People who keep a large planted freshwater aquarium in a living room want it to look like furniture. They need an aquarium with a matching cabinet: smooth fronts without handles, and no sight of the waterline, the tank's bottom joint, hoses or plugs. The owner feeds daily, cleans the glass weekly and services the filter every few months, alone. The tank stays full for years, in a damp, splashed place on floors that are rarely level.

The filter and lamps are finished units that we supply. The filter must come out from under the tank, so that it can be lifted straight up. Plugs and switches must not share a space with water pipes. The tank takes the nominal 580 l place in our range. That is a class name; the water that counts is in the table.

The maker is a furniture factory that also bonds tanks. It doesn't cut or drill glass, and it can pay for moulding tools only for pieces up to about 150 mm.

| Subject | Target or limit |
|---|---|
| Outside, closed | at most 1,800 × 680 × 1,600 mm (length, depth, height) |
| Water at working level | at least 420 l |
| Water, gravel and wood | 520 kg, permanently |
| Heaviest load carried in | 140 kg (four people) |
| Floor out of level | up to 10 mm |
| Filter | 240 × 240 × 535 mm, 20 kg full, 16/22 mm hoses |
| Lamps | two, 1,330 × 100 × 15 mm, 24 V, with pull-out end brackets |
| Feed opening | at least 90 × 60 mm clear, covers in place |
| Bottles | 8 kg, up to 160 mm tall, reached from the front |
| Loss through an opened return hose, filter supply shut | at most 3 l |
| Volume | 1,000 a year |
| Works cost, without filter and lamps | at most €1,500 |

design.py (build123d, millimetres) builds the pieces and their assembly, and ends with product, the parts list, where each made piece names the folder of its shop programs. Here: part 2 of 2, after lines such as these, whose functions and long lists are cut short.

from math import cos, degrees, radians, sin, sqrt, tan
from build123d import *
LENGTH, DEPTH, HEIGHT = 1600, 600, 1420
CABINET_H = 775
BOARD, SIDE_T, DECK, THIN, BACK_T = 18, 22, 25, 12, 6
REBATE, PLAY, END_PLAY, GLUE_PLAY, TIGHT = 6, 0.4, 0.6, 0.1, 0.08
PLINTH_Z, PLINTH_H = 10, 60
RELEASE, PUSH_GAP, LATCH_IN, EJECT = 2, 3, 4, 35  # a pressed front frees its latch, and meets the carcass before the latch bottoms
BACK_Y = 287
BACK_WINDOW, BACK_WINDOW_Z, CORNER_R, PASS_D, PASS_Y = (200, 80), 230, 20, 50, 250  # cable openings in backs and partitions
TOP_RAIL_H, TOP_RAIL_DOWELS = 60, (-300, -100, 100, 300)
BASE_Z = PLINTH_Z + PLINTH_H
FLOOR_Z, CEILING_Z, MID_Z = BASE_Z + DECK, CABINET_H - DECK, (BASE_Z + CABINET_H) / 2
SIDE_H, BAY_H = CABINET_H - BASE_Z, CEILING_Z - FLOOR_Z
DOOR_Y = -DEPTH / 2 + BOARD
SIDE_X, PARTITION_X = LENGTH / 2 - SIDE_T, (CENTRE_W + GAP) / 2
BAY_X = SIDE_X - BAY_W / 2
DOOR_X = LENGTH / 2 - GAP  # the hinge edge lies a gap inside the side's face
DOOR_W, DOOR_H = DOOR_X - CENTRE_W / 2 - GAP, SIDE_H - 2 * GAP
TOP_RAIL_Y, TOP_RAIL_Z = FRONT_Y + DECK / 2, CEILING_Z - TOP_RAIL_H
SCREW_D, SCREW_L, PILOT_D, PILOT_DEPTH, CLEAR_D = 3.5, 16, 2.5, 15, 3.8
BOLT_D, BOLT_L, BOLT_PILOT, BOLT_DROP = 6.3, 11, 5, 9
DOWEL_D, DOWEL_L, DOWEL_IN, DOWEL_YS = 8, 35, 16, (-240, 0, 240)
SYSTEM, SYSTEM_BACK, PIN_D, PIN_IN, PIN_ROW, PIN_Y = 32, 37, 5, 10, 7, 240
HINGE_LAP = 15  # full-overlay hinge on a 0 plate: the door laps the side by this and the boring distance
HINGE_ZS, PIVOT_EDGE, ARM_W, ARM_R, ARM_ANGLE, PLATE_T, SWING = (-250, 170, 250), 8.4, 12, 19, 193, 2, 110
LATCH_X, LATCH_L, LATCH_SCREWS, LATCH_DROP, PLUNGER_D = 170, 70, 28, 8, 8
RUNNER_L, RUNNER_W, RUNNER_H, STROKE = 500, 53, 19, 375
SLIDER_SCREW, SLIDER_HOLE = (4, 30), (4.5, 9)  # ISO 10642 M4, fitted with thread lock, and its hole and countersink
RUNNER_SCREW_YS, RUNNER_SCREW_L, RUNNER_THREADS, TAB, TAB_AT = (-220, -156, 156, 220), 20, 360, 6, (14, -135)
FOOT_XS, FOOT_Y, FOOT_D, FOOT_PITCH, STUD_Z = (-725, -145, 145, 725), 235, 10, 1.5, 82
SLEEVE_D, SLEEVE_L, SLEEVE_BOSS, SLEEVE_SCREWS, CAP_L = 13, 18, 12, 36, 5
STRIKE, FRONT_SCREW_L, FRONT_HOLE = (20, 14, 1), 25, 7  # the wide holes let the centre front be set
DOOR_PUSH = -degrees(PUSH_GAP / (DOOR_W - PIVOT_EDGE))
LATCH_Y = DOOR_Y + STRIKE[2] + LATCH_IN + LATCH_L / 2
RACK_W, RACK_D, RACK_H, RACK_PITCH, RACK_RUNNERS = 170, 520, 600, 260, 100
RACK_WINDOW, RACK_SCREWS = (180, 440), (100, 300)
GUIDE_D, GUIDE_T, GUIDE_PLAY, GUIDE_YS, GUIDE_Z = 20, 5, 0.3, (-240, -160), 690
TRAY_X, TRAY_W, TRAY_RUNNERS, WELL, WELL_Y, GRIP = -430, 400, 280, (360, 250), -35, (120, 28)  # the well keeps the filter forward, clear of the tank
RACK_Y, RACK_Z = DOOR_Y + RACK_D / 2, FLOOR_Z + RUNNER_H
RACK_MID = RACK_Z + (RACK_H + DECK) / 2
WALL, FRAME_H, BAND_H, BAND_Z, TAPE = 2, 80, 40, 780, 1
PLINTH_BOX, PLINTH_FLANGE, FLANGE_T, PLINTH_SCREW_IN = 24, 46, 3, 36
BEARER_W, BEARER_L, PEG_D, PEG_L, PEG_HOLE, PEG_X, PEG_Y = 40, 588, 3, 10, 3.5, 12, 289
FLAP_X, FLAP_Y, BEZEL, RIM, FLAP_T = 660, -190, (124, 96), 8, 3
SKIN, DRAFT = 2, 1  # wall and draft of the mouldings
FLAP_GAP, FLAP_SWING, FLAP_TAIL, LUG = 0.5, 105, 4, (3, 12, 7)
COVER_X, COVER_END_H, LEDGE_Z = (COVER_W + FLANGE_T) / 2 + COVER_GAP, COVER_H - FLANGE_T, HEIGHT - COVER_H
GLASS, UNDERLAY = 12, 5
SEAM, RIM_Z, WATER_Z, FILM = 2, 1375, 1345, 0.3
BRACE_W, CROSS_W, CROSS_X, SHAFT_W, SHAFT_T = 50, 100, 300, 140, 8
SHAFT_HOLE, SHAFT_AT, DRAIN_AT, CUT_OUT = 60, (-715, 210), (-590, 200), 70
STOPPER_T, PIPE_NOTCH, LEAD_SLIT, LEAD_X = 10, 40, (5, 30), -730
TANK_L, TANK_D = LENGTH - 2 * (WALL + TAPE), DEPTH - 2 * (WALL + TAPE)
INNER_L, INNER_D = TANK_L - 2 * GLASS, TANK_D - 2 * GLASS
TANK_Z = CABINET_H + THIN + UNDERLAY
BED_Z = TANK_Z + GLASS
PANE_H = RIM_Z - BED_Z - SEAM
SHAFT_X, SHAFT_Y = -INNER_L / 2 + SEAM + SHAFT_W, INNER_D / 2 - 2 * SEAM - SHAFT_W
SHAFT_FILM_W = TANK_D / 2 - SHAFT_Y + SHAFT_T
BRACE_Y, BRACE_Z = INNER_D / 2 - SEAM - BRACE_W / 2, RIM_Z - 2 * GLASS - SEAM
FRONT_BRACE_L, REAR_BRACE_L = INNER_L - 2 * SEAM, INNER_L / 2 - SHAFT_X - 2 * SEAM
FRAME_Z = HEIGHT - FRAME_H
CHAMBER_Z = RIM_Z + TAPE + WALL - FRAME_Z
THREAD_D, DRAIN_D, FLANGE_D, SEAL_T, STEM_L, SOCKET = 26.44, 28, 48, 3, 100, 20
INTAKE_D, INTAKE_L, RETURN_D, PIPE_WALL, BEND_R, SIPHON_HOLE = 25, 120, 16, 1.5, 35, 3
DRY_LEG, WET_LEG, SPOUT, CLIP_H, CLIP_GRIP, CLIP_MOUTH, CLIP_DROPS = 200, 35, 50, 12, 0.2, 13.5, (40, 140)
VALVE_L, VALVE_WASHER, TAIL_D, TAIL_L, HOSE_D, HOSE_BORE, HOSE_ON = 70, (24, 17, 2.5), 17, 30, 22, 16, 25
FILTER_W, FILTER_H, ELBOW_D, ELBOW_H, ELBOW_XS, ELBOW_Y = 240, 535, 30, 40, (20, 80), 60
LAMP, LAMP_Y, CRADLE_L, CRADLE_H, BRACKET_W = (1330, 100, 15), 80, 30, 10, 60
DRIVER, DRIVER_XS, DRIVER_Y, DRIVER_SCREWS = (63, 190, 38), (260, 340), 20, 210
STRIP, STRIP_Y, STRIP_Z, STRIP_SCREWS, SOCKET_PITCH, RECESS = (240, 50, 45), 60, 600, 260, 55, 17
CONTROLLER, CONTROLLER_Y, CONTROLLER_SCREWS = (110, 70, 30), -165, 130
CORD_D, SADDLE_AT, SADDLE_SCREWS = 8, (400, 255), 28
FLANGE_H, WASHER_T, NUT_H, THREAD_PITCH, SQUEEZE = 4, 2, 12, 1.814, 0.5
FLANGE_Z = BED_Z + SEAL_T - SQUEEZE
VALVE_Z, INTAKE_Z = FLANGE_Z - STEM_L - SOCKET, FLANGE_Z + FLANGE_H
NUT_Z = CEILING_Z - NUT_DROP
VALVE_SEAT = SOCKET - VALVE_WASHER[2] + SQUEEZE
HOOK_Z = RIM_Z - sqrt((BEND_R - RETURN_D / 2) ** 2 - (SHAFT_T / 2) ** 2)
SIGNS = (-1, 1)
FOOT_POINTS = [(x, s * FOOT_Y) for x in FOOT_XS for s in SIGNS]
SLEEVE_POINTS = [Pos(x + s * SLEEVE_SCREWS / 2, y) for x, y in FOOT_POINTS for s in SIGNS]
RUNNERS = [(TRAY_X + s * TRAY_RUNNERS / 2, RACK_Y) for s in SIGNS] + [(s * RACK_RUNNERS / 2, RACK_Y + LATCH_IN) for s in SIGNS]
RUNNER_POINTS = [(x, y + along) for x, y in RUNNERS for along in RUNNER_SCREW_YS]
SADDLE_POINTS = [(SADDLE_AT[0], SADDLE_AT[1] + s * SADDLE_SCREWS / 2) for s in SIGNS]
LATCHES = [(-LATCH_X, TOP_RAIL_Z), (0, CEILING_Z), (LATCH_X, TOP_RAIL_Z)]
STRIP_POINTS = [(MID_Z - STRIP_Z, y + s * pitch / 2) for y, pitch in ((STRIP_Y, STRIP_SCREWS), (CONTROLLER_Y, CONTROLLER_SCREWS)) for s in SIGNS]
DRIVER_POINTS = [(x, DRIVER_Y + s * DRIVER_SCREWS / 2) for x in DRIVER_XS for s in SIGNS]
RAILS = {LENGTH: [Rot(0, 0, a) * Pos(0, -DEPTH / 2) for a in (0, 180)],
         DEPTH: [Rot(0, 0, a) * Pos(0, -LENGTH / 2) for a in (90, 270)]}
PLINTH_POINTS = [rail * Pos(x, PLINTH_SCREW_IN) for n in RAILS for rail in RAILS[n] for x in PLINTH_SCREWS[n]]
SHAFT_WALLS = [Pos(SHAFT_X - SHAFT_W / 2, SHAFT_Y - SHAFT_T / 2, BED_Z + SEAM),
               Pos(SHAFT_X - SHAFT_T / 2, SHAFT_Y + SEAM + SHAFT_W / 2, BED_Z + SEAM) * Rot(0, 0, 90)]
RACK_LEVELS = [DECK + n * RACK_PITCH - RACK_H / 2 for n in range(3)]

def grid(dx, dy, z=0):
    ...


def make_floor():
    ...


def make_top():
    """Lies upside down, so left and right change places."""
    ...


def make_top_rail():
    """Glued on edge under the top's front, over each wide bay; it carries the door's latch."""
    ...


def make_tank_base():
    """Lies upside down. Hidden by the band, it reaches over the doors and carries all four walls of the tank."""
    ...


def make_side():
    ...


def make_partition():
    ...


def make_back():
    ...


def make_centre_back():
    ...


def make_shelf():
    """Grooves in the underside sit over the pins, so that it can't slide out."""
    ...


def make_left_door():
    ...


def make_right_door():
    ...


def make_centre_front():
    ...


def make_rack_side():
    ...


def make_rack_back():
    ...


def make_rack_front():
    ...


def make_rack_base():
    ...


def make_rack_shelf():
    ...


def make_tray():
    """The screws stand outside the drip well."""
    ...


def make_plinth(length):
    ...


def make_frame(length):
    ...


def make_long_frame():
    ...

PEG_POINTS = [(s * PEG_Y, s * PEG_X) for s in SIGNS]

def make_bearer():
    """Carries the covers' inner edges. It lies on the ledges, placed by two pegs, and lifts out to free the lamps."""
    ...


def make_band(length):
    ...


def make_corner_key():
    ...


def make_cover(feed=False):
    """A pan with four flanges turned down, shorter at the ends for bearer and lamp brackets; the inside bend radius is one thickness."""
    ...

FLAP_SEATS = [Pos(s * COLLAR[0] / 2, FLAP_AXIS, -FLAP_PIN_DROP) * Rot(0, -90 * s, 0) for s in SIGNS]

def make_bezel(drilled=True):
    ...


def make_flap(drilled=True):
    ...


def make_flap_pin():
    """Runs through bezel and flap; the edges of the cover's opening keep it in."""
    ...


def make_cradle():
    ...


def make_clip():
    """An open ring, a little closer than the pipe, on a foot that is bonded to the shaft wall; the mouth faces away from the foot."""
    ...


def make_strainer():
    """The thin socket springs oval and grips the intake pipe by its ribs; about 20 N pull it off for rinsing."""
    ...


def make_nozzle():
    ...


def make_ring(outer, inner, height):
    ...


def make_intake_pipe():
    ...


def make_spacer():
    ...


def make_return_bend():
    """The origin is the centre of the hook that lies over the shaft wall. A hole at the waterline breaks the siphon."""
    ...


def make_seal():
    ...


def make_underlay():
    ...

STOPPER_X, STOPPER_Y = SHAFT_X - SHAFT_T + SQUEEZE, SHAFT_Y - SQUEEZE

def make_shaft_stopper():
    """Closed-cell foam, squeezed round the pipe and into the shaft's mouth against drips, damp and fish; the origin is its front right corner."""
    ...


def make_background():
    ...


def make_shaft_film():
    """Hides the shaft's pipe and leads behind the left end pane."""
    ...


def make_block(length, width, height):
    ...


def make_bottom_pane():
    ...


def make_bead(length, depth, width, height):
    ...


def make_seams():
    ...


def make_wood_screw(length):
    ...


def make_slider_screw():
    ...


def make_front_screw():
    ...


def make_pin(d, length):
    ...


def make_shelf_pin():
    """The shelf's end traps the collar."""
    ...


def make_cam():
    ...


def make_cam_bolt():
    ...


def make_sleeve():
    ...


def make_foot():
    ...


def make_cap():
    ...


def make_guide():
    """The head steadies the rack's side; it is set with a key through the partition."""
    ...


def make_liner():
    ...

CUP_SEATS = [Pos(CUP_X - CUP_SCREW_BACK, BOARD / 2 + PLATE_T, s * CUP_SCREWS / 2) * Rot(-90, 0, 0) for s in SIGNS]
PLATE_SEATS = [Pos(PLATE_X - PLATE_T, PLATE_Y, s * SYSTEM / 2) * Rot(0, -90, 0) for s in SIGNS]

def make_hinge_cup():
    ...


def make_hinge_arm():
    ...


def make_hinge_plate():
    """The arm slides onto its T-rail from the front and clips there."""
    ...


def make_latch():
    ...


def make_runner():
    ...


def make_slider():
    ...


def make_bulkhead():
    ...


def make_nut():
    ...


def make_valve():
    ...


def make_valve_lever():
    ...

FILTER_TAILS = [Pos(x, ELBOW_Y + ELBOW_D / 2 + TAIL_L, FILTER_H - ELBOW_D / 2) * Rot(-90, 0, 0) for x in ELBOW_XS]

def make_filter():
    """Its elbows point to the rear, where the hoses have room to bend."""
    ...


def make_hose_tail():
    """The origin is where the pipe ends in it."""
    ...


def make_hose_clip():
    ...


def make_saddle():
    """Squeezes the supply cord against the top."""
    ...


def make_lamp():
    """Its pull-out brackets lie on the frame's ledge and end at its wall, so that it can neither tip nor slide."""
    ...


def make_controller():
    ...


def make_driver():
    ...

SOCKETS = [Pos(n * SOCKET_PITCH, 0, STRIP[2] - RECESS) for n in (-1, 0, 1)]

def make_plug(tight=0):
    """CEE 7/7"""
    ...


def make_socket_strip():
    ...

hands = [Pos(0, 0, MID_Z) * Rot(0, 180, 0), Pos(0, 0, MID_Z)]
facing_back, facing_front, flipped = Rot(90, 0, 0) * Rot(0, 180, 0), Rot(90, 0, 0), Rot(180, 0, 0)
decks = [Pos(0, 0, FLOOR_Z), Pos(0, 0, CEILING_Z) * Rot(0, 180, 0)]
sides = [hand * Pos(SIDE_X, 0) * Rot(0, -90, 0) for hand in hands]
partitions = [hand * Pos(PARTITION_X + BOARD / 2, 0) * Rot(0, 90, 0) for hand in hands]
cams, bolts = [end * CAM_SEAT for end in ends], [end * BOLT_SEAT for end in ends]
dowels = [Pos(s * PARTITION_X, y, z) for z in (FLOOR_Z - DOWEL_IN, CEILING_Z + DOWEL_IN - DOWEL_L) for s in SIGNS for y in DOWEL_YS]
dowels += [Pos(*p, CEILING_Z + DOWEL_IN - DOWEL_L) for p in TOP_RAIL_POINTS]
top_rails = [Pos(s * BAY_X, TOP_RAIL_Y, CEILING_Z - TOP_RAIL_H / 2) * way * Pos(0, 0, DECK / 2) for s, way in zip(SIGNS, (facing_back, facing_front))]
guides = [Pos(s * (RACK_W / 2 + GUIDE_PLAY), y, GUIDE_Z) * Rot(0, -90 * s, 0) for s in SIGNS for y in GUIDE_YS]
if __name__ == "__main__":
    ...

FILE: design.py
    hinges = [hand * Pos(DOOR_X - PIVOT_EDGE, DOOR_Y - BOARD / 2, s * z) for hand, s in zip(hands, SIGNS) for z in HINGE_ZS]
    doors = [hand * Pos(DOOR_X - DOOR_W / 2, DOOR_Y) * facing_back for hand in hands]
    runners, sliders = [Pos(x, y, FLOOR_Z) for x, y in RUNNERS], [Pos(x, RACK_Y, FLOOR_Z) for x, _ in RUNNERS]
    strikes = [Pos(x, DOOR_Y, z - LATCH_DROP) * facing_back for x, z in LATCHES]
    pins = [p * Pos(0, s * PIN_Y, -PIN_IN) for p in (sides[1], partitions[1]) for s in SIGNS]
    rack = Pos(0, RACK_Y, RACK_Z + RACK_H / 2)
    rack_front = Pos(0, DOOR_Y + THIN, RACK_MID) * facing_back
    tray = Pos(TRAY_X, RACK_Y, RACK_Z + BOARD)
    canister = tray * Pos(0, WELL_Y)
    bearer = Pos(0, 0, LEDGE_Z) * Rot(0, 0, 90)
    corners = [RAILS[LENGTH][k] * Pos(-LENGTH / 2, 0) for k in (0, 1)] + [RAILS[DEPTH][k] * Pos(-DEPTH / 2, 0) for k in (0, 1)]
    key_seat = Pos(WALL + END_PLAY / 2, WALL + END_PLAY / 2, FRAME_Z + CHAMBER_Z)
    feed = Pos(FLAP_X, FLAP_Y, HEIGHT)
    hook = Pos(SHAFT_X - SHAFT_T / 2, SHAFT_AT[1], HOOK_Z)
    outlet = hook * Pos(2 * BEND_R + SPOUT - SOCKET / 2, 0, -WET_LEG - BEND_R) * Rot(0, 90, 0)
    drain = Pos(*DRAIN_AT)
    strip, controller = (partitions[1] * Pos(MID_Z - STRIP_Z, y) * Rot(0, 0, -90) for y in (STRIP_Y, CONTROLLER_Y))
    plugs = [strip * socket for socket in SOCKETS]
    tails = [drain * Pos(0, 0, VALVE_Z - VALVE_L / 2 - TAIL_L) * flipped, hook * Pos(-BEND_R, 0, -DRY_LEG - SKIN - TAIL_L) * flipped,
             *[canister * tail for tail in FILTER_TAILS]]
    plinth_screws, sleeve_screws = ([Pos(0, 0, BASE_Z - FLANGE_T) * p * flipped for p in ps] for ps in (PLINTH_POINTS, SLEEVE_POINTS))
    runner_screws = [Pos(*p, FLOOR_Z + PLATE_T) for p in RUNNER_POINTS]
    top_screws, saddle_screws = ([Pos(*p, CEILING_Z - PLATE_T) * flipped for p in ps] for ps in (DRIVER_POINTS, SADDLE_POINTS))
    top_screws += [Pos(x + s * LATCH_SCREWS / 2, TOP_RAIL_Y, z - PLATE_T) * flipped for x, z in LATCHES for s in SIGNS]
    hinge_screws = [h * seat for seats in (PLATE_SEATS, CUP_SEATS) for h in hinges for seat in seats]
    front_screws = [rack_front * Pos(p) for p in grid(*RACK_SCREWS)]
    slider_screws = [r * Pos(0, s * RUNNER_THREADS / 2, RUNNER_H + DECK) for r in sliders for s in SIGNS]
    screw, long_screw = make_wood_screw(SCREW_L), make_wood_screw(RUNNER_SCREW_L)

    def copies(piece, places):
        return [place * piece for place in places]

    def rails(make, length, z):
        return copies(make(length), [Pos(0, 0, z) * rail for rail in RAILS[length]])

    assembly = Compound(children=[
        decks[0] * make_floor(),  # Floor-1
        decks[1] * make_top(),  # Top-1
        *copies(make_top_rail(), top_rails),  # Top rail
        *copies(make_liner(), [Pos(*p, CEILING_Z) for p in (SHAFT_AT, DRAIN_AT)]),  # Liner
        *copies(make_side(), sides),  # Side
        *copies(make_partition(), partitions),  # Partition
        *copies(make_back(), [Pos(s * (BAY_X + REBATE / 2), BACK_Y - BACK_T / 2, MID_Z) * facing_front for s in SIGNS]),  # Back
        Pos(0, BACK_Y - BACK_T / 2, MID_Z) * facing_front * make_centre_back(),  # Centre back-1
        *copies(make_cam(), cams),  # Cam
        *copies(make_cam_bolt(), bolts),  # Cam bolt
        *copies(make_pin(DOWEL_D - GLUE_PLAY, DOWEL_L), dowels),  # Dowel
        *rails(make_plinth, LENGTH, PLINTH_Z),  # Long plinth
        *rails(make_plinth, DEPTH, PLINTH_Z),  # End plinth
        *copies(screw, plinth_screws),  # Plinth screw
        *copies(make_sleeve(), [Pos(*p, BASE_Z) for p in FOOT_POINTS]),  # Sleeve
        *copies(screw, sleeve_screws),  # Sleeve screw
        *copies(make_foot(), [Pos(*p) for p in FOOT_POINTS]),  # Foot
        *copies(make_cap(), [Pos(*p, FLOOR_Z) for p in FOOT_POINTS]),  # Cap
        doors[0] * make_left_door(),  # Left door-1
        doors[1] * make_right_door(),  # Right door-1
        *copies(make_hinge_plate(), hinges),  # Hinge plate
        *copies(make_hinge_arm(), hinges),  # Hinge arm
        *copies(make_hinge_cup(), hinges),  # Hinge cup
        *copies(screw, hinge_screws),  # Hinge screw
        *copies(make_latch(), [Pos(x, LATCH_Y, z) for x, z in LATCHES]),  # Latch
        *copies(make_pin(PLUNGER_D, LATCH_L - 4), [p * Pos(0, 0, STRIKE[2]) for p in strikes]),  # Plunger
        *copies(make_block(*STRIKE), strikes),  # Strike
        *copies(screw, top_screws),  # Top screw
        *copies(make_runner(), runners[:2]),  # Runner
        *copies(make_slider(), sliders[:2]),  # Slider
        *copies(make_runner(), runners[2:]),  # Rack runner
        *copies(make_slider(), sliders[2:]),  # Rack slider
        *copies(long_screw, runner_screws),  # Runner screw
        *copies(make_slider_screw(), slider_screws),  # Slider screw
        *copies(make_guide(), guides),  # Rack guide
        Pos(0, DOOR_Y, MID_Z) * facing_back * make_centre_front(),  # Centre front-1
        *copies(make_rack_side(), [rack * Rot(0, 0, a) * Pos(RACK_W / 2 - THIN, 0) * Rot(0, -90, 0) for a in (0, 180)]),  # Rack side
        rack_front * make_rack_front(),  # Rack front-1
        Pos(0, DOOR_Y + RACK_D, RACK_MID) * facing_back * make_rack_back(),  # Rack back-1
        rack * Pos(0, 0, RACK_LEVELS[0]) * make_rack_base(),  # Rack base-1
        *copies(make_rack_shelf(), [rack * Pos(0, 0, z) for z in RACK_LEVELS[1:]]),  # Rack shelf
        *copies(make_front_screw(), front_screws),  # Front screw
        tray * Pos(0, 0, DECK - BOARD) * make_tray(),  # Tray-1

        Pos(BAY_X, 0, MID_Z + (PIN_D + TIGHT) / 2 - REBATE) * flipped * make_shelf(),  # Shelf-1
        *copies(make_shelf_pin(), pins),  # Shelf pin
        Pos(0, 0, CABINET_H) * Rot(0, 180, 0) * make_tank_base(),  # Tank base-1
        Pos(0, 0, TANK_Z - UNDERLAY) * make_underlay(),  # Underlay-1
        Pos(0, 0, TANK_Z) * make_bottom_pane(),  # Bottom pane-1
        Pos(0, 0, BED_Z) * make_seams(),  # Seams-1

        *copies(make_block(TANK_L, GLASS, PANE_H), [Pos(0, s * (TANK_D - GLASS) / 2, BED_Z + SEAM) for s in SIGNS]),  # Long pane
        *copies(make_block(GLASS, INNER_D - 2 * SEAM, PANE_H), [Pos(s * (TANK_L - GLASS) / 2, 0, BED_Z + SEAM) for s in SIGNS]),  # End pane
        *copies(make_block(SHAFT_W, SHAFT_T, PANE_H), SHAFT_WALLS),  # Shaft pane
        Pos(0, -BRACE_Y, BRACE_Z) * make_block(FRONT_BRACE_L, BRACE_W, GLASS),  # Front brace-1
        Pos((FRONT_BRACE_L - REAR_BRACE_L) / 2, BRACE_Y, BRACE_Z) * make_block(REAR_BRACE_L, BRACE_W, GLASS),  # Rear brace-1
        *copies(make_block(CROSS_W, BRACE_W, SEAM), [Pos(p) for p in grid(2 * CROSS_X, 2 * BRACE_Y, BRACE_Z + GLASS)]),  # Brace bedding
        *copies(make_block(CROSS_W, INNER_D - 2 * SEAM, GLASS), [Pos(s * CROSS_X, 0, RIM_Z - GLASS) for s in SIGNS]),  # Cross brace
        Pos(0, TANK_D / 2, (RIM_Z + BAND_Z + BAND_H) / 2) * facing_back * make_background(),  # Background-1
        Pos(-TANK_L / 2, (TANK_D - SHAFT_FILM_W) / 2, (RIM_Z + BAND_Z + BAND_H) / 2) * Rot(0, 0, 90) * facing_back * make_shaft_film(),  # Shaft film-1
        Pos(0, 0, BAND_Z + 1) * make_bead(TANK_L + 2 * TAPE, TANK_D + 2 * TAPE, TAPE, BAND_H - 2),  # Band tape-1
        *rails(make_band, LENGTH, BAND_Z),  # Long band
        *rails(make_band, DEPTH, BAND_Z),  # End band
        Pos(0, 0, RIM_Z) * make_bead(TANK_L, TANK_D, GLASS, TAPE),  # Frame bedding-1
        *copies(make_long_frame(), [Pos(0, 0, FRAME_Z) * rail for rail in RAILS[LENGTH]]),  # Long frame
        *rails(make_frame, DEPTH, FRAME_Z),  # End frame
        *copies(make_corner_key(), [corner * key_seat for corner in corners]),  # Corner key
        bearer * make_bearer(),  # Bearer-1
        *copies(make_pin(PEG_D + TIGHT, PEG_L), [bearer * Pos(*p, FLANGE_T - PEG_L) for p in PEG_POINTS]),  # Peg
        Pos(-COVER_X, 0, HEIGHT) * make_cover(),  # Cover-1
        Pos(COVER_X, 0, HEIGHT) * make_cover(feed=True),  # Feed cover-1
        feed * make_bezel(),  # Bezel-1
        feed * make_flap(),  # Flap-1
        feed * FLAP_SEATS[0] * make_flap_pin(),  # Flap pin-1
        drain * Pos(0, 0, FLANGE_Z) * make_bulkhead(),  # Bulkhead-1
        drain * Pos(0, 0, BED_Z) * make_seal(),  # Seal-1
        drain * Pos(0, 0, TANK_Z - WASHER_T) * make_ring(FLANGE_D, DRAIN_D - 1, WASHER_T),  # Washer-1
        drain * Pos(0, 0, NUT_Z) * make_spacer(),  # Spacer-1
        drain * Pos(0, 0, NUT_Z) * make_nut(),  # Nut-1
        drain * Pos(0, 0, VALVE_Z) * make_valve(),  # Valve-1
        drain * Pos(0, 0, VALVE_Z) * make_valve_lever(),  # Valve lever-1
        drain * Pos(0, 0, VALVE_Z + VALVE_SEAT) * make_ring(*VALVE_WASHER),  # Valve washer-1
        drain * Pos(0, 0, INTAKE_Z) * make_intake_pipe(),  # Intake pipe-1
        drain * Pos(0, 0, INTAKE_Z + INTAKE_L - SOCKET) * make_strainer(),  # Strainer-1
        hook * make_return_bend(),  # Return bend-1
        outlet * make_nozzle(),  # Nozzle-1
        hook * Pos(-BEND_R, 0, -DRY_LEG) * make_hose_tail(),  # Hose tail-1
        Pos(STOPPER_X, STOPPER_Y, RIM_Z - STOPPER_T) * make_shaft_stopper(),  # Shaft stopper-1
        *copies(make_clip(), [hook * Pos(-BEND_R, 0, -drop) for drop in CLIP_DROPS]),  # Pipe clip
        canister * make_filter(),  # Filter-1
        *copies(make_cradle(), [Pos(p) for p in grid(2 * CROSS_X, 2 * LAMP_Y, RIM_Z)]),  # Lamp cradle
        *copies(make_lamp(), [Pos(0, s * LAMP_Y, RIM_Z + SKIN) for s in SIGNS]),  # Lamp
        *copies(make_driver(), [Pos(x, DRIVER_Y, CEILING_Z) for x in DRIVER_XS]),  # Driver
        *copies(make_ring(HOSE_D, HOSE_BORE, HOSE_ON), [tail * Pos(0, 0, -HOSE_ON) for tail in tails]),  # Hose end
        *copies(make_hose_clip(), [tail * Pos(0, 0, -SOCKET) for tail in tails]),  # Hose clip
        strip * make_socket_strip(),  # Socket strip-1
        controller * make_controller(),  # Controller-1
        *copies(screw, [partitions[1] * Pos(*p, PLATE_T) for p in STRIP_POINTS]),  # Strip screw
        *copies(make_plug(), plugs),  # Plug
        Pos(*SADDLE_AT, CEILING_Z) * flipped * make_saddle(),  # Saddle-1
        *copies(long_screw, saddle_screws),  # Saddle screw
    ])

    LEFT, RIGHT, FRONT, REAR, BELOW, ABOVE = (-1, 0, 0), (1, 0, 0), (0, -1, 0), (0, 1, 0), (0, 0, -1), (0, 0, 1)

    def ids(piece, *span):
        """ids("Cam", 3) names the first three copies, ids("Cam", 2, 4) the third and fourth."""
        return [f"{piece}-{n + 1}" for n in range(*span)]

    def made(material, finish, *pieces, **more):
        return {p: {"folder": p.lower().replace(" ", "_"), "material": material, "finish": finish, **more} for p in pieces}

    def bought(what, material, finish, *pieces, **more):
        return {p: {"bought": what, "material": material, "finish": finish, **more} for p in pieces}

    def thread(male, d, pitch, z0, z1, y=0):
        return {"male": male, "d": d, "pitch": pitch, "from": [0, y, z0], "to": [0, y, z1]}

    def ball_runner(kind, runner, slider):
        what = f"part-extension ball runner {RUNNER_L} x {RUNNER_W} x {RUNNER_H}, {kind}, 40 kg a pair lying flat"
        threads = [thread(False, SLIDER_SCREW[0], 0.7, RUNNER_H, PLATE_T, s * RUNNER_THREADS / 2) for s in SIGNS]
        return bought(what, "steel", "zinc steel", runner, grams=650) | bought(what, "steel", "zinc steel", slider, grams=500, threads=threads)

    def join(kind, firsts, seconds):
        """Pairs two lists; a shorter second list is shared out evenly."""
        return [[a, seconds[n * len(seconds) // len(firsts)], kind] for n, a in enumerate(firsts)]

    def put(names, way, travel=60):
        return {"put": names, "from": way, "travel": travel}

    def driven(piece, places, way):
        """All fasteners of one kind that go in from one direction."""
        return put([name for name, p in zip(ids(piece, len(places)), places) if p.z_axis.direction == Vector(way)], way, 45)

    def group(name, first, steps, way, travel):
        return [{"group": name, "steps": [{"put": [first]}, *steps]}, put(["@" + name], way, travel)]

    def side_steps(n, outside, inside):
        return group(f"side {n}", f"Side-{n}", [driven("Cam bolt", bolts, inside), put(ids("Hinge plate", 3 * n - 3, 3 * n), inside),
                                                driven("Hinge screw", hinge_screws, inside)], outside, 100)

    def door_steps(n, door):
        return group(f"door {n}", door, [*[put(pair, REAR) for pair in zip(ids("Hinge arm", 3 * n - 3, 3 * n), ids("Hinge cup", 3 * n - 3, 3 * n))],
                                         put([*ids("Hinge screw", 6 * n + 6, 6 * n + 12), f"Strike-{2 * n - 1}"], REAR)], FRONT, 120)

    def hose_steps(n, way, *onward):
        """The clip waits on the hose, and is tightened once both are on the tail."""
        return [{"group": f"hose {n}", "steps": [{"put": [f"Hose end-{n}"]}, put([f"Hose clip-{n}"], way, TAIL_L)]},
                {"put": [f"@hose {n}"], "path": [Vector(way) * TAIL_L, *onward]}]

    def along(place, distance):
        return tuple((place * Pos(0, 0, distance)).position)

    def cable(d, *points):
        """Each point is a place and a direction, on the cabinet unless it names a body."""
        return {"d": d, "finish": "black rubber", "through": [[*(body or ["cabinet"]), at, way] for at, way, *body in points]}

    # Light: strip, driver, controller with its timer, lamp. The filter has its own plug and runs day and night
    # Hoses and leads hang in loops: slack for the tray, and drip points ahead of everything live
    shaft_x, shaft_y = SHAFT_AT
    driver_z, cord_z, pass_z = CEILING_Z - DRIVER[2] / 2, CEILING_Z - CORD_D / 2, MID_Z + BACK_WINDOW_Z
    inlet_x, outlet_x = (TRAY_X + x for x in ELBOW_XS)
    ports = [(controller * Pos(x, CONTROLLER[1] / 2, CONTROLLER[2] / 2)).position for x in (-40, -20, 20, 40)]

    def to_dry_bay(rise):
        """Through both partitions, behind the rack."""
        return [((x, PASS_Y + 10, pass_z + rise), RIGHT) for x in (-PARTITION_X - BOARD, PARTITION_X + BOARD)]

    cables = [
        cable(HOSE_D, (tails[0].position, BELOW), ((DRAIN_AT[0], 200, 430), BELOW), ((-510, 200, 350), RIGHT),
              ((inlet_x, 160, 550), ABOVE, "tray"), (tails[2].position, FRONT, "tray")),
        cable(HOSE_D, (tails[1].position, BELOW), ((shaft_x + 12, shaft_y, CEILING_Z), BELOW), ((shaft_x + 12, shaft_y, 460), BELOW),
              ((-530, 200, 260), RIGHT), ((outlet_x, 160, 550), ABOVE, "tray"), (tails[3].position, FRONT, "tray")),
        *[cable(6, ((-LAMP[0] / 2, s * LAMP_Y, RIM_Z + SKIN + LAMP[2] / 2), LEFT), ((LEAD_X, SHAFT_Y - 10, RIM_Z + 14 - 4 * s), REAR),
                ((LEAD_X, SHAFT_Y + 23 - 3 * s, RIM_Z - STOPPER_T), BELOW), ((LEAD_X, shaft_y - 8 * s, BED_Z), BELOW),
                ((LEAD_X, shaft_y - 8 * s, CEILING_Z - 20), BELOW), ((-620, PASS_Y + 10, 560 + 5 * s), RIGHT), *to_dry_bay(5 + 5 * s),
                ((150, 230, 560), BELOW), ((140, 100, 520 + 5 * s), FRONT), (port, ABOVE)) for s, port in zip(SIGNS, ports[1::-1])],
        *[cable(6, ((x, DRIVER_Y - DRIVER[1] / 2, driver_z), FRONT), ((x - 40, port.Y, 600), BELOW), ((170, port.Y, 510), LEFT), (port, ABOVE))
          for x, port in zip(DRIVER_XS, ports[2:])],
        *[cable(7, ((x, DRIVER_Y + DRIVER[1] / 2, driver_z), REAR), ((x, 170, driver_z - 60), BELOW),
                ((x, plug.position.Y + 30, STRIP_Z - 50), FRONT), (along(plug, 35), LEFT)) for x, plug in zip(DRIVER_XS, plugs[1:])],
        cable(7, (along(canister * Pos(FILTER_W / 2, 0), FILTER_H - 80), RIGHT, "tray"), ((-220, 100, 260), REAR), ((-190, 250, 560), ABOVE),
              *to_dry_bay(-10), ((240, 200, STRIP_Z - 60), FRONT), (along(plugs[0], 35), LEFT)),
        cable(CORD_D, (along(strip * Pos(-STRIP[0] / 2, 0), STRIP[2] / 2), REAR), ((240, 240, 690), RIGHT),
              *[((SADDLE_AT[0] + s * 20, SADDLE_AT[1], cord_z), RIGHT) for s in SIGNS],
              ((BAY_X + 50, BACK_Y, pass_z), REAR), ((BAY_X + 50, DEPTH / 2 + 40, 100), BELOW), ((BAY_X + 50, DEPTH / 2 + 150, 4), REAR)),
    ]

    product = {
        "name": "Aquarium with cabinet, nominally 580 l",
        "yearly": 1000,
        "pieces": {
            **made("MDF", "white gloss paint", "Left door", "Right door", "Centre front"),
            **made("plywood", "white gloss paint", "Side"),
            **made("plywood", "white paint", "Floor", "Top", "Top rail", "Partition", "Back", "Centre back", "Shelf", "Tray",
                   "Rack side", "Rack front", "Rack back", "Rack base", "Rack shelf"),
            **made("plywood", "dark grey paint", "Tank base"),
            **made("aluminium 6063-T6", "brushed aluminium", "Long plinth", "End plinth", "Long band", "End band", "Long frame", "End frame", "Bearer"),
            **made("aluminium 5052-H32", "brushed aluminium", "Cover", "Feed cover"),
            **made("ABS", "light grey plastic", "Bezel", "Flap", "Corner key", "Lamp cradle"),
            **made("stainless steel 304", "stainless steel", "Flap pin"),
            **made("PVC", "black plastic", "Intake pipe", "Spacer", "Return bend", "Nozzle"),
            **made("ABS", "black plastic", "Pipe clip", "Strainer", flexible=True),
            **made("foam", "black foam", "Underlay", "Shaft stopper"),
            **made("rubber EPDM", "black rubber", "Seal"),
            **made("PET", "black plastic", "Background", "Shaft film"),
            **bought("low-iron float glass 12 mm, cut to size and ground", "glass", "clear",
                     "Long pane", "End pane", "Front brace", "Rear brace", "Cross brace"),
            **bought("float glass 12 mm, cut to size, drilled and ground", "glass", "clear", "Bottom pane"),
            **bought("black glass 8 mm, cut to size and ground", "glass", "black paint", "Shaft pane"),
            # Seams and beddings are gunned in and cure in place
            **bought("aquarium silicone", "silicone", "black rubber", "Seams", "Brace bedding"),
            **bought("neutral silicone", "silicone", "black rubber", "Frame bedding"),
            **bought("double-sided foam tape 38 x 1", "foam", "black foam", "Band tape"),
            **{p: {"bought": f"WOOD {SCREW_D}x{SCREW_L}"} for p in ("Plinth screw", "Sleeve screw", "Hinge screw", "Top screw", "Strip screw")},
            **{p: {"bought": f"WOOD {SCREW_D}x{RUNNER_SCREW_L}"} for p in ("Runner screw", "Saddle screw")},
            **bought(f"drawer front screw {SCREW_D} x {FRONT_SCREW_L} with washer head", "steel", "zinc steel", "Front screw",
                     threads=[thread(True, SCREW_D, -1.6, -2, -FRONT_SCREW_L)]),
            "Slider screw": {"bought": "ISO10642 M{}x{}".format(*SLIDER_SCREW)},
            **bought("shelf support 5 mm, ribbed", "steel", "nickel", "Shelf pin"),
            **bought("beech dowel 8 x 35", "beech", "beech", "Dowel"),
            **bought("cam connector 15 mm with 34 mm bolt", "zinc", "zinc steel", "Cam"),
            **bought("cam connector 15 mm with 34 mm bolt", "steel", "zinc steel", "Cam bolt", threads=[thread(True, BOLT_D, -2, 0, -BOLT_L)]),
            **bought("screw-on plate with sleeve M10", "steel", "zinc steel", "Sleeve",
                     threads=[thread(False, FOOT_D, FOOT_PITCH, SLEEVE_L, -SLEEVE_BOSS)]),
            **bought("levelling foot M10 with hex socket, 300 kg", "steel", "zinc steel", "Foot", grams=70,
                     threads=[thread(True, FOOT_D, FOOT_PITCH, STUD_Z, PLINTH_Z)]),
            **bought("cover cap 13 mm, ribbed", "PP", "white plastic", "Cap"),
            **bought(f"cable grommet ring {CUT_OUT} x {DECK}", "ABS", "white plastic", "Liner"),  # bedded in silicone, it seals the bore's plies
            **bought(f"grooved pin ISO 8740 {PEG_D} x {PEG_L}", "stainless steel 304", "stainless steel", "Peg"),
            **bought("screw-in drawer glide, adjustable", "acetal (POM)", "white plastic", "Rack guide",
                     threads=[thread(True, BOLT_D, -2, -GUIDE_T, -GUIDE_T - BOARD)]),
            **bought(f"clip-on concealed hinge 110 deg, 35 mm cup, overlay {HINGE_LAP} + boring distance 3 to 6, unsprung, adjustable",
                     "steel", "nickel", "Hinge plate", "Hinge arm", "Hinge cup", grams=30),
            **bought(f"adjustable push latch with spring and 20 N magnet, {RELEASE} mm release, {EJECT} mm throw",
                     "ABS", "grey plastic", "Latch", "Plunger"),
            **bought("self-adhesive strike plate", "steel", "nickel", "Strike"),
            **ball_runner("with detent", "Runner", "Slider"),
            **ball_runner("free-running", "Rack runner", "Rack slider"),  # so that the latch can push the rack out
            **bought(f"tank bulkhead G3/4 x {STEM_L} with 25 mm cement socket", "PVC", "black plastic", "Bulkhead",
                     threads=[thread(True, THREAD_D, THREAD_PITCH, 0, -STEM_L)]),
            **bought("hard washer G3/4", "PP", "black plastic", "Washer"),
            **bought("back nut G3/4", "PVC", "black plastic", "Nut", threads=[thread(False, THREAD_D, THREAD_PITCH, 0, -NUT_H)]),
            **bought("ball valve with G3/4 union nut and barbed tail for 16/22 hose", "PVC", "dark grey plastic", "Valve",
                     threads=[thread(False, THREAD_D, THREAD_PITCH, VALVE_L / 2, VALVE_SEAT)]),
            **bought("ball valve with G3/4 union nut and barbed tail for 16/22 hose", "PVC", "blue plastic", "Valve lever"),
            **bought("barbed tail for 16/22 hose, to cement on 16 mm pipe", "PVC", "dark grey plastic", "Hose tail"),
            **bought("flat sealing washer G3/4, 24 x 17 x 2.5", "rubber EPDM", "black rubber", "Valve washer"),

            **bought("canister filter 1550 l/h with hose shut-off, 230 V 32 W pump, 400 W heater with thermostat and thermal cut-out",
                     "PP", "dark grey plastic", "Filter", grams=6800),
            **bought("LED lamp bar 24 V 105 W IP68 with pull-out brackets", "aluminium", "aluminium", "Lamp", grams=1900),
            **bought("LED controller 24 V, two channels of 6 A, with on-off switch and daily timer", "ABS", "black plastic", "Controller", grams=150),
            **bought("LED driver 230 V to 24 V 150 W IP67, class II, with fuse", "PC", "black plastic", "Driver", grams=750),
            **bought("soft hose 16/22, the length that is pushed on a tail", "TPE", "black rubber", "Hose end"),
            **bought("worm-drive hose clip 16-25", "stainless steel 304", "stainless steel", "Hose clip"),
            **bought("socket strip 230 V 16 A with switch, fuse, cord grip and 30 mA residual current plug",
                     "PP", "white plastic", "Socket strip", grams=400),
            **bought("cord grip saddle for 8 mm cord", "PA6", "white plastic", "Saddle"),
            **bought("mains plug CEE 7/7", "PVC", "black plastic", "Plug"),
        },

        "bodies": {
            "cabinet": [],
            "left door": ["Left door-1", "Strike-1", *ids("Hinge cup", 3), *ids("Hinge screw", 12, 18)],
            "right door": ["Right door-1", "Strike-3", *ids("Hinge cup", 3, 6), *ids("Hinge screw", 18, 24)],
            "rack": ["Centre front-1", "Strike-2", "Rack front-1", "Rack back-1", "Rack base-1", *ids("Rack side", 2), *ids("Rack shelf", 2),
                     *ids("Front screw", 4), *ids("Rack slider", 2), *ids("Slider screw", 4, 8)],
            "tray": ["Tray-1", "Filter-1", *ids("Hose end", 2, 4), *ids("Hose clip", 2, 4), *ids("Slider", 2), *ids("Slider screw", 4)],
            "cover": ["Cover-1"],
            "feed cover": ["Feed cover-1", "Bezel-1", "Flap pin-1"],
            "flap": ["Flap-1"],
            "valve": ["Valve lever-1"],
            **{name: [name] for name in ids("Plunger", 3) + ids("Foot", 8)},
        },
        "joins": [
            *join("glue", ids("Dowel", 12), ["Floor-1", "Top-1"]),
            *join("glue", ids("Dowel", 12), 2 * ids("Partition", 2)),
            *join("glue", 2 * ids("Dowel", 12, 20), ["Top-1", "Top-1", *ids("Top rail", 2)]),
            *join("glue", ids("Top rail", 2) + ids("Liner", 2), ["Top-1"]),
            *join("glue", 2 * ["Back-1", "Back-2", "Centre back-1"], ["Floor-1", "Top-1"]),
            *join("press", ids("Cap", 8), ["Floor-1"]),
            *join("press", ids("Shelf pin", 4), ["Side-2", "Partition-2"]),
            *join("rests", 4 * ["Shelf-1"], ids("Shelf pin", 4)),
            *join("glue", ids("Strike", 3), ["Left door-1", "Centre front-1", "Right door-1"]),
            *join("glue", 2 * ["Rack base-1", "Rack front-1", "Rack back-1", *ids("Rack shelf", 2)], ids("Rack side", 2)),
            *join("glue", ["Bottom pane-1", "Front brace-1", "Rear brace-1", *ids("Long pane", 2), *ids("End pane", 2),
                           *ids("Shaft pane", 2), *ids("Cross brace", 2)], ["Seams-1"]),
            *join("glue", 2 * ids("Brace bedding", 4), [*sorted(2 * ids("Cross brace", 2)), *2 * ["Front brace-1", "Rear brace-1"]]),
            *join("glue", 2 * (ids("Long pane", 2) + ids("End pane", 2)), ["Band tape-1", "Frame bedding-1"]),
            *join("glue", ids("Long band", 2) + ids("End band", 2), ["Band tape-1"]),
            *join("glue", ids("Long frame", 2) + ids("End frame", 2), ["Frame bedding-1"]),
            *join("glue", 2 * ids("Corner key", 4), [*ids("Long frame", 2), *ids("End frame", 2),
                                                     "End frame-2", "End frame-1", *ids("Long frame", 2)]),
            *join("glue", ids("Lamp cradle", 4), ids("Cross brace", 2)),
            *join("rests", 2 * ids("Lamp", 2), ids("Lamp cradle", 4)),
            *join("rests", 2 * ids("Lamp", 2), ids("End frame", 2)),
            *join("rests", 2 * ["Bearer-1"], ids("Long frame", 2)),
            *join("press", ids("Peg", 2), ["Bearer-1"]),
            *join("glue", ids("Pipe clip", 2), ["Shaft pane-2"]),
            *join("clamp", ids("Pipe clip", 2), ["Return bend-1"]),
            *join("press", ids("Hose end", 4), ["Valve-1", "Hose tail-1", "Filter-1", "Filter-1"]),
            *join("clamp", ids("Hose clip", 4), ids("Hose end", 4)),
            *join("press", ids("Plug", 3), ["Socket strip-1"]),  # spring contacts grip the pins
            ["Bezel-1", "Feed cover-1", "glue"], ["Strainer-1", "Intake pipe-1", "clamp"], ["Nozzle-1", "Return bend-1", "glue"],
            ["Intake pipe-1", "Bulkhead-1", "glue"], ["Background-1", "Long pane-2", "glue"], ["Shaft film-1", "End pane-1", "glue"], ["Filter-1", "Tray-1", "rests"],
            ["Hose tail-1", "Return bend-1", "glue"], ["Shaft stopper-1", "Return bend-1", "clamp"],
            ["Tank base-1", "Top-1", "rests"], ["Tank base-1", "Band tape-1", "glue"],
            ["Underlay-1", "Tank base-1", "glue"], ["Bottom pane-1", "Underlay-1", "rests"],
        ],
        "joints": [
            *[{"name": door, "type": "hinge", "on": "cabinet", "moves": door, "at": hinges[3 * n].position, "axis": axis,
               "range": [DOOR_PUSH, SWING], "holds_by": [f"Plunger-{2 * n + 1}", f"Strike-{2 * n + 1}"]}
              for n, (door, axis) in enumerate((("left door", BELOW), ("right door", ABOVE)))],
            {"name": "rack", "type": "slide", "on": "cabinet", "moves": "rack", "at": runners[2].position, "axis": FRONT,
             "range": [-PUSH_GAP, STROKE - LATCH_IN], "holds_by": ["Plunger-2", "Strike-2"]},
            {"name": "tray", "type": "slide", "on": "cabinet", "moves": "tray", "at": runners[0].position, "axis": FRONT, "range": [0, STROKE],
             "after": {"left door": SWING}, "holds_by": ["Runner-1", "Slider-1"]},
            *[{"name": name, "type": "slide", "on": "cabinet", "moves": name, "at": p.position, "axis": FRONT, "range": [-LATCH_IN, EJECT]}
              for name, p in zip(ids("Plunger", 3), strikes)],
            *[{"name": name, "type": "slide", "on": "cabinet", "moves": name, "at": [s * COVER_X, 0, HEIGHT], "axis": ABOVE, "range": [0, 150],
               "loose": True} for name, s in zip(("cover", "feed cover"), SIGNS)],
            {"name": "flap", "type": "hinge", "on": "feed cover", "moves": "flap", "at": (feed * FLAP_SEATS[0]).position, "axis": LEFT,
             "range": [0, FLAP_SWING], "holds_by": "hand"},
            {"name": "valve", "type": "hinge", "on": "cabinet", "moves": "valve", "at": [*DRAIN_AT, VALVE_Z], "axis": REAR, "range": [0, 90],
             "holds_by": ["Valve-1", "Valve lever-1"]},
            # Each foot levels over its first 20, with 1.2 d of thread or more; beyond that it screws out
            *[{"name": name, "type": "screw", "on": "cabinet", "moves": name, "at": [*p, BASE_Z], "axis": BELOW, "pitch": FOOT_PITCH,
               "range": [(STUD_Z - z) / FOOT_PITCH * 360 for z in (FLOOR_Z - CAP_L, BASE_Z - SLEEVE_BOSS)], "comes_out": True}
              for name, p in zip(ids("Foot", 8), FOOT_POINTS)],
        ],
        "stops": [{"joint": "left door", "at": SWING, "between": ["Hinge cup-1", "Hinge arm-1"]},
                  {"joint": "right door", "at": SWING, "between": ["Hinge cup-4", "Hinge arm-4"]},
                  {"joint": "rack", "at": -PUSH_GAP, "between": ["Centre front-1", "Top-1"]},
                  *[{"joint": "flap", "at": at, "between": ["Flap-1", "Bezel-1"]} for at in (0, FLAP_SWING)]],
        "followers": [{"joint": f"Plunger-{n}", "between": [f"Plunger-{n}", f"Strike-{n}"], "toward": 1} for n in (1, 2, 3)],
        "cables": cables,
        "order": [
            {"put": ["Floor-1"]}, put(ids("Long plinth", 2), BELOW), put(ids("End plinth", 2), BELOW, 70), put(ids("Plinth screw", 12), BELOW),
            put(ids("Sleeve", 8), BELOW, 90), put(ids("Sleeve screw", 16), BELOW, 90), put(ids("Foot", 8), BELOW, 90), put(ids("Cap", 8), ABOVE),
            *[put([f"{a}-{n}", f"{b}-{n}"], ABOVE) for a, b in (("Runner", "Slider"), ("Rack runner", "Rack slider")) for n in (1, 2)],
            put(ids("Runner screw", 16), ABOVE),
            *group("rack", "Rack side-1", [
                *[put([name], LEFT, RACK_W) for name in ("Rack base-1", "Rack front-1", "Rack back-1")], put(ids("Rack shelf", 2), LEFT, RACK_W),
                put(["Rack side-2"], LEFT), put(["Centre front-1"], FRONT), put(["Strike-2"], REAR),
                {"put": ids("Front screw", 4), "path": [[0, 100, 0], [RACK_W, 0, 0]]}], ABOVE, 60),
            {"put": ids("Slider screw", 4, 8), "path": [[0, 0, 100], [RACK_W, 0, 0]]},
            driven("Cam bolt", bolts, ABOVE), put(ids("Dowel", 6), ABOVE),
            *group("partition 1", "Partition-1", [put(ids("Rack guide", 2), RIGHT)], ABOVE, SIDE_H),
            *group("partition 2", "Partition-2", [put(ids("Rack guide", 2, 4), LEFT)], ABOVE, SIDE_H),
            put(ids("Dowel", 6, 12), ABOVE), put(["Back-1", "Back-2", "Centre back-1"], ABOVE, SIDE_H),
            *group("top", "Top-1", [driven("Cam bolt", bolts, BELOW), put(ids("Dowel", 12, 20), BELOW), put(ids("Top rail", 2), BELOW),
                                    put(ids("Liner", 2), BELOW), *[put([f"Latch-{n}", f"Plunger-{n}"], BELOW) for n in (1, 2, 3)],
                                    put(ids("Driver", 2), BELOW), put(ids("Top screw", 10), BELOW)], ABOVE, 100),
            *side_steps(1, LEFT, RIGHT), *side_steps(2, RIGHT, LEFT), driven("Cam", cams, ABOVE), put(ids("Cam", 2), LEFT), put(ids("Cam", 6, 8), RIGHT),
            *[{"put": ids("Cam", *span), "path": [Vector(way) * 45, [0, 0, -2 * TOP_RAIL_H], [0, -DEPTH, 0]]}
              for span, way in (((2, 4), LEFT), ((4, 6), RIGHT), ((12, 16), BELOW))],
            put(ids("Shelf pin", 2), LEFT), put(ids("Shelf pin", 2, 4), RIGHT), {"put": ["Shelf-1"], "path": [[0, 0, 10], [0, -DEPTH, 0]]},
            put(["Tray-1"], FRONT, DEPTH), put(ids("Slider screw", 4), ABOVE),
            *group("tank", "Tank base-1", [  # the seams are injected after the panes stand on spacers
                put(["Underlay-1"], ABOVE), put(["Bottom pane-1"], ABOVE),
                {"put": ["Seams-1"], "in_place": "poured"}, put(["Long pane-1"], FRONT), put(["Long pane-2"], REAR),
                put(["End pane-1"], LEFT), put(["End pane-2"], RIGHT),
                *[put([name], ABOVE, DEPTH) for name in (*ids("Shaft pane", 2), "Front brace-1", "Rear brace-1")],
                {"put": ids("Brace bedding", 4), "in_place": "poured"}, put(ids("Cross brace", 2), ABOVE),
                put(["Background-1"], REAR), put(["Shaft film-1"], LEFT), {"put": ["Band tape-1"], "in_place": "wound"},
                put(["Long band-1"], FRONT), put(["Long band-2"], REAR), put(["End band-1"], RIGHT), put(["End band-2"], LEFT),
                put(ids("Pipe clip", 2), LEFT), put(ids("Lamp cradle", 4), ABOVE), {"put": ["Frame bedding-1"], "in_place": "poured"},
                *group("frame", "Long frame-1", [
                    put(["Corner key-1"], LEFT), put(["Corner key-3"], RIGHT), put(["End frame-1"], REAR), put(["End frame-2"], REAR),
                    *group("rear rail", "Long frame-2", [put(["Corner key-2"], RIGHT), put(["Corner key-4"], LEFT)], REAR, 80)], ABOVE, 60)], ABOVE, 100),
            # The tank travels and slides on its flat base; the bulkhead goes in once it stands on the cabinet
            put(["Seal-1"], ABOVE, 700), put(["Bulkhead-1"], ABOVE, 750), *[put([name], BELOW, 150) for name in ("Washer-1", "Spacer-1", "Nut-1")],
            {"group": "valve", "steps": [{"put": ["Valve-1", "Valve lever-1"]}, put(["Valve washer-1"], ABOVE)]}, put(["@valve"], BELOW),
            put(["Intake pipe-1"], ABOVE, 700), put(["Strainer-1"], ABOVE, DEPTH),
            {"group": "return", "steps": [{"put": ["Return bend-1"]}, put(["Nozzle-1"], RIGHT), put(["Hose tail-1"], BELOW), *hose_steps(2, BELOW)]},
            {"put": ["@return"], "path": [[0, 0, 25], [-20, 0, 0], [0, 0, 320]]}, put(["Shaft stopper-1"], ABOVE), *hose_steps(1, BELOW),
            *[put(names, RIGHT, 100) for names in (["Socket strip-1", "Controller-1"], ids("Strip screw", 4), ids("Plug", 3))],
            put(["Saddle-1"], BELOW), {"put": ids("Saddle screw", 2), "path": [[0, 0, -100], [0, -DEPTH, 0]]},
            {"put": ["Filter-1"], "path": [[0, 0, 10], [0, -DEPTH, 0]]},
            *[step for n in (3, 4) for step in hose_steps(n, REAR, [150, 0, 0], [0, -DEPTH, 0])],
            *door_steps(1, "Left door-1"), *door_steps(2, "Right door-1"), put(ids("Lamp", 2), ABOVE),
            *group("bearer", "Bearer-1", [put(ids("Peg", 2), BELOW)], ABOVE, 60), put(["Cover-1"], ABOVE),
            *group("feed cover", "Feed cover-1", group("feed flap", "Bezel-1", [
                put(["Flap-1"], ABOVE), put(["Flap pin-1"], LEFT, BEZEL[0])], ABOVE, 30), ABOVE, 60),
        ],
        "show": [{"light": True, "seconds": 0.6},
                 {"move": {"left door": DOOR_PUSH, "right door": DOOR_PUSH, "rack": -PUSH_GAP}, "seconds": 0.3},
                 {"move": {"left door": SWING, "right door": SWING, "rack": STROKE - LATCH_IN, "flap": FLAP_SWING}, "seconds": 1.6},
                 {"move": {"valve": 90, "tray": STROKE}, "seconds": 1.2},
                 {"move": {"valve": 0, "tray": 0}, "seconds": 1},
                 {"move": {"left door": 0, "right door": 0, "rack": 0, "flap": 0}, "seconds": 1.5}],
        "carries": [{"on": ["Bottom pane-1"], "newtons": 5700}, {"on": ["Tray-1"], "newtons": 250},
                    {"on": ["Shelf-1"], "newtons": 150}, {"on": ["Rack base-1"], "newtons": 100}],
        "spec": {"size": [LENGTH, DEPTH, HEIGHT], "grams": 230000, "volts": 230, "watts": 642,
                 "flows": [{"of": "water", "bar": 0.064, "in": [*DRAIN_AT, FLANGE_Z + INTAKE_L - SOCKET], "out": along(tails[0], -SOCKET),
                            "open": {"valve": 0}, "shut": {"valve": 90}, "bore": 12},
                           {"of": "water", "bar": 0.22, "in": along(tails[1], -SOCKET), "out": along(outlet, SOCKET), "bore": 12}]},
    }
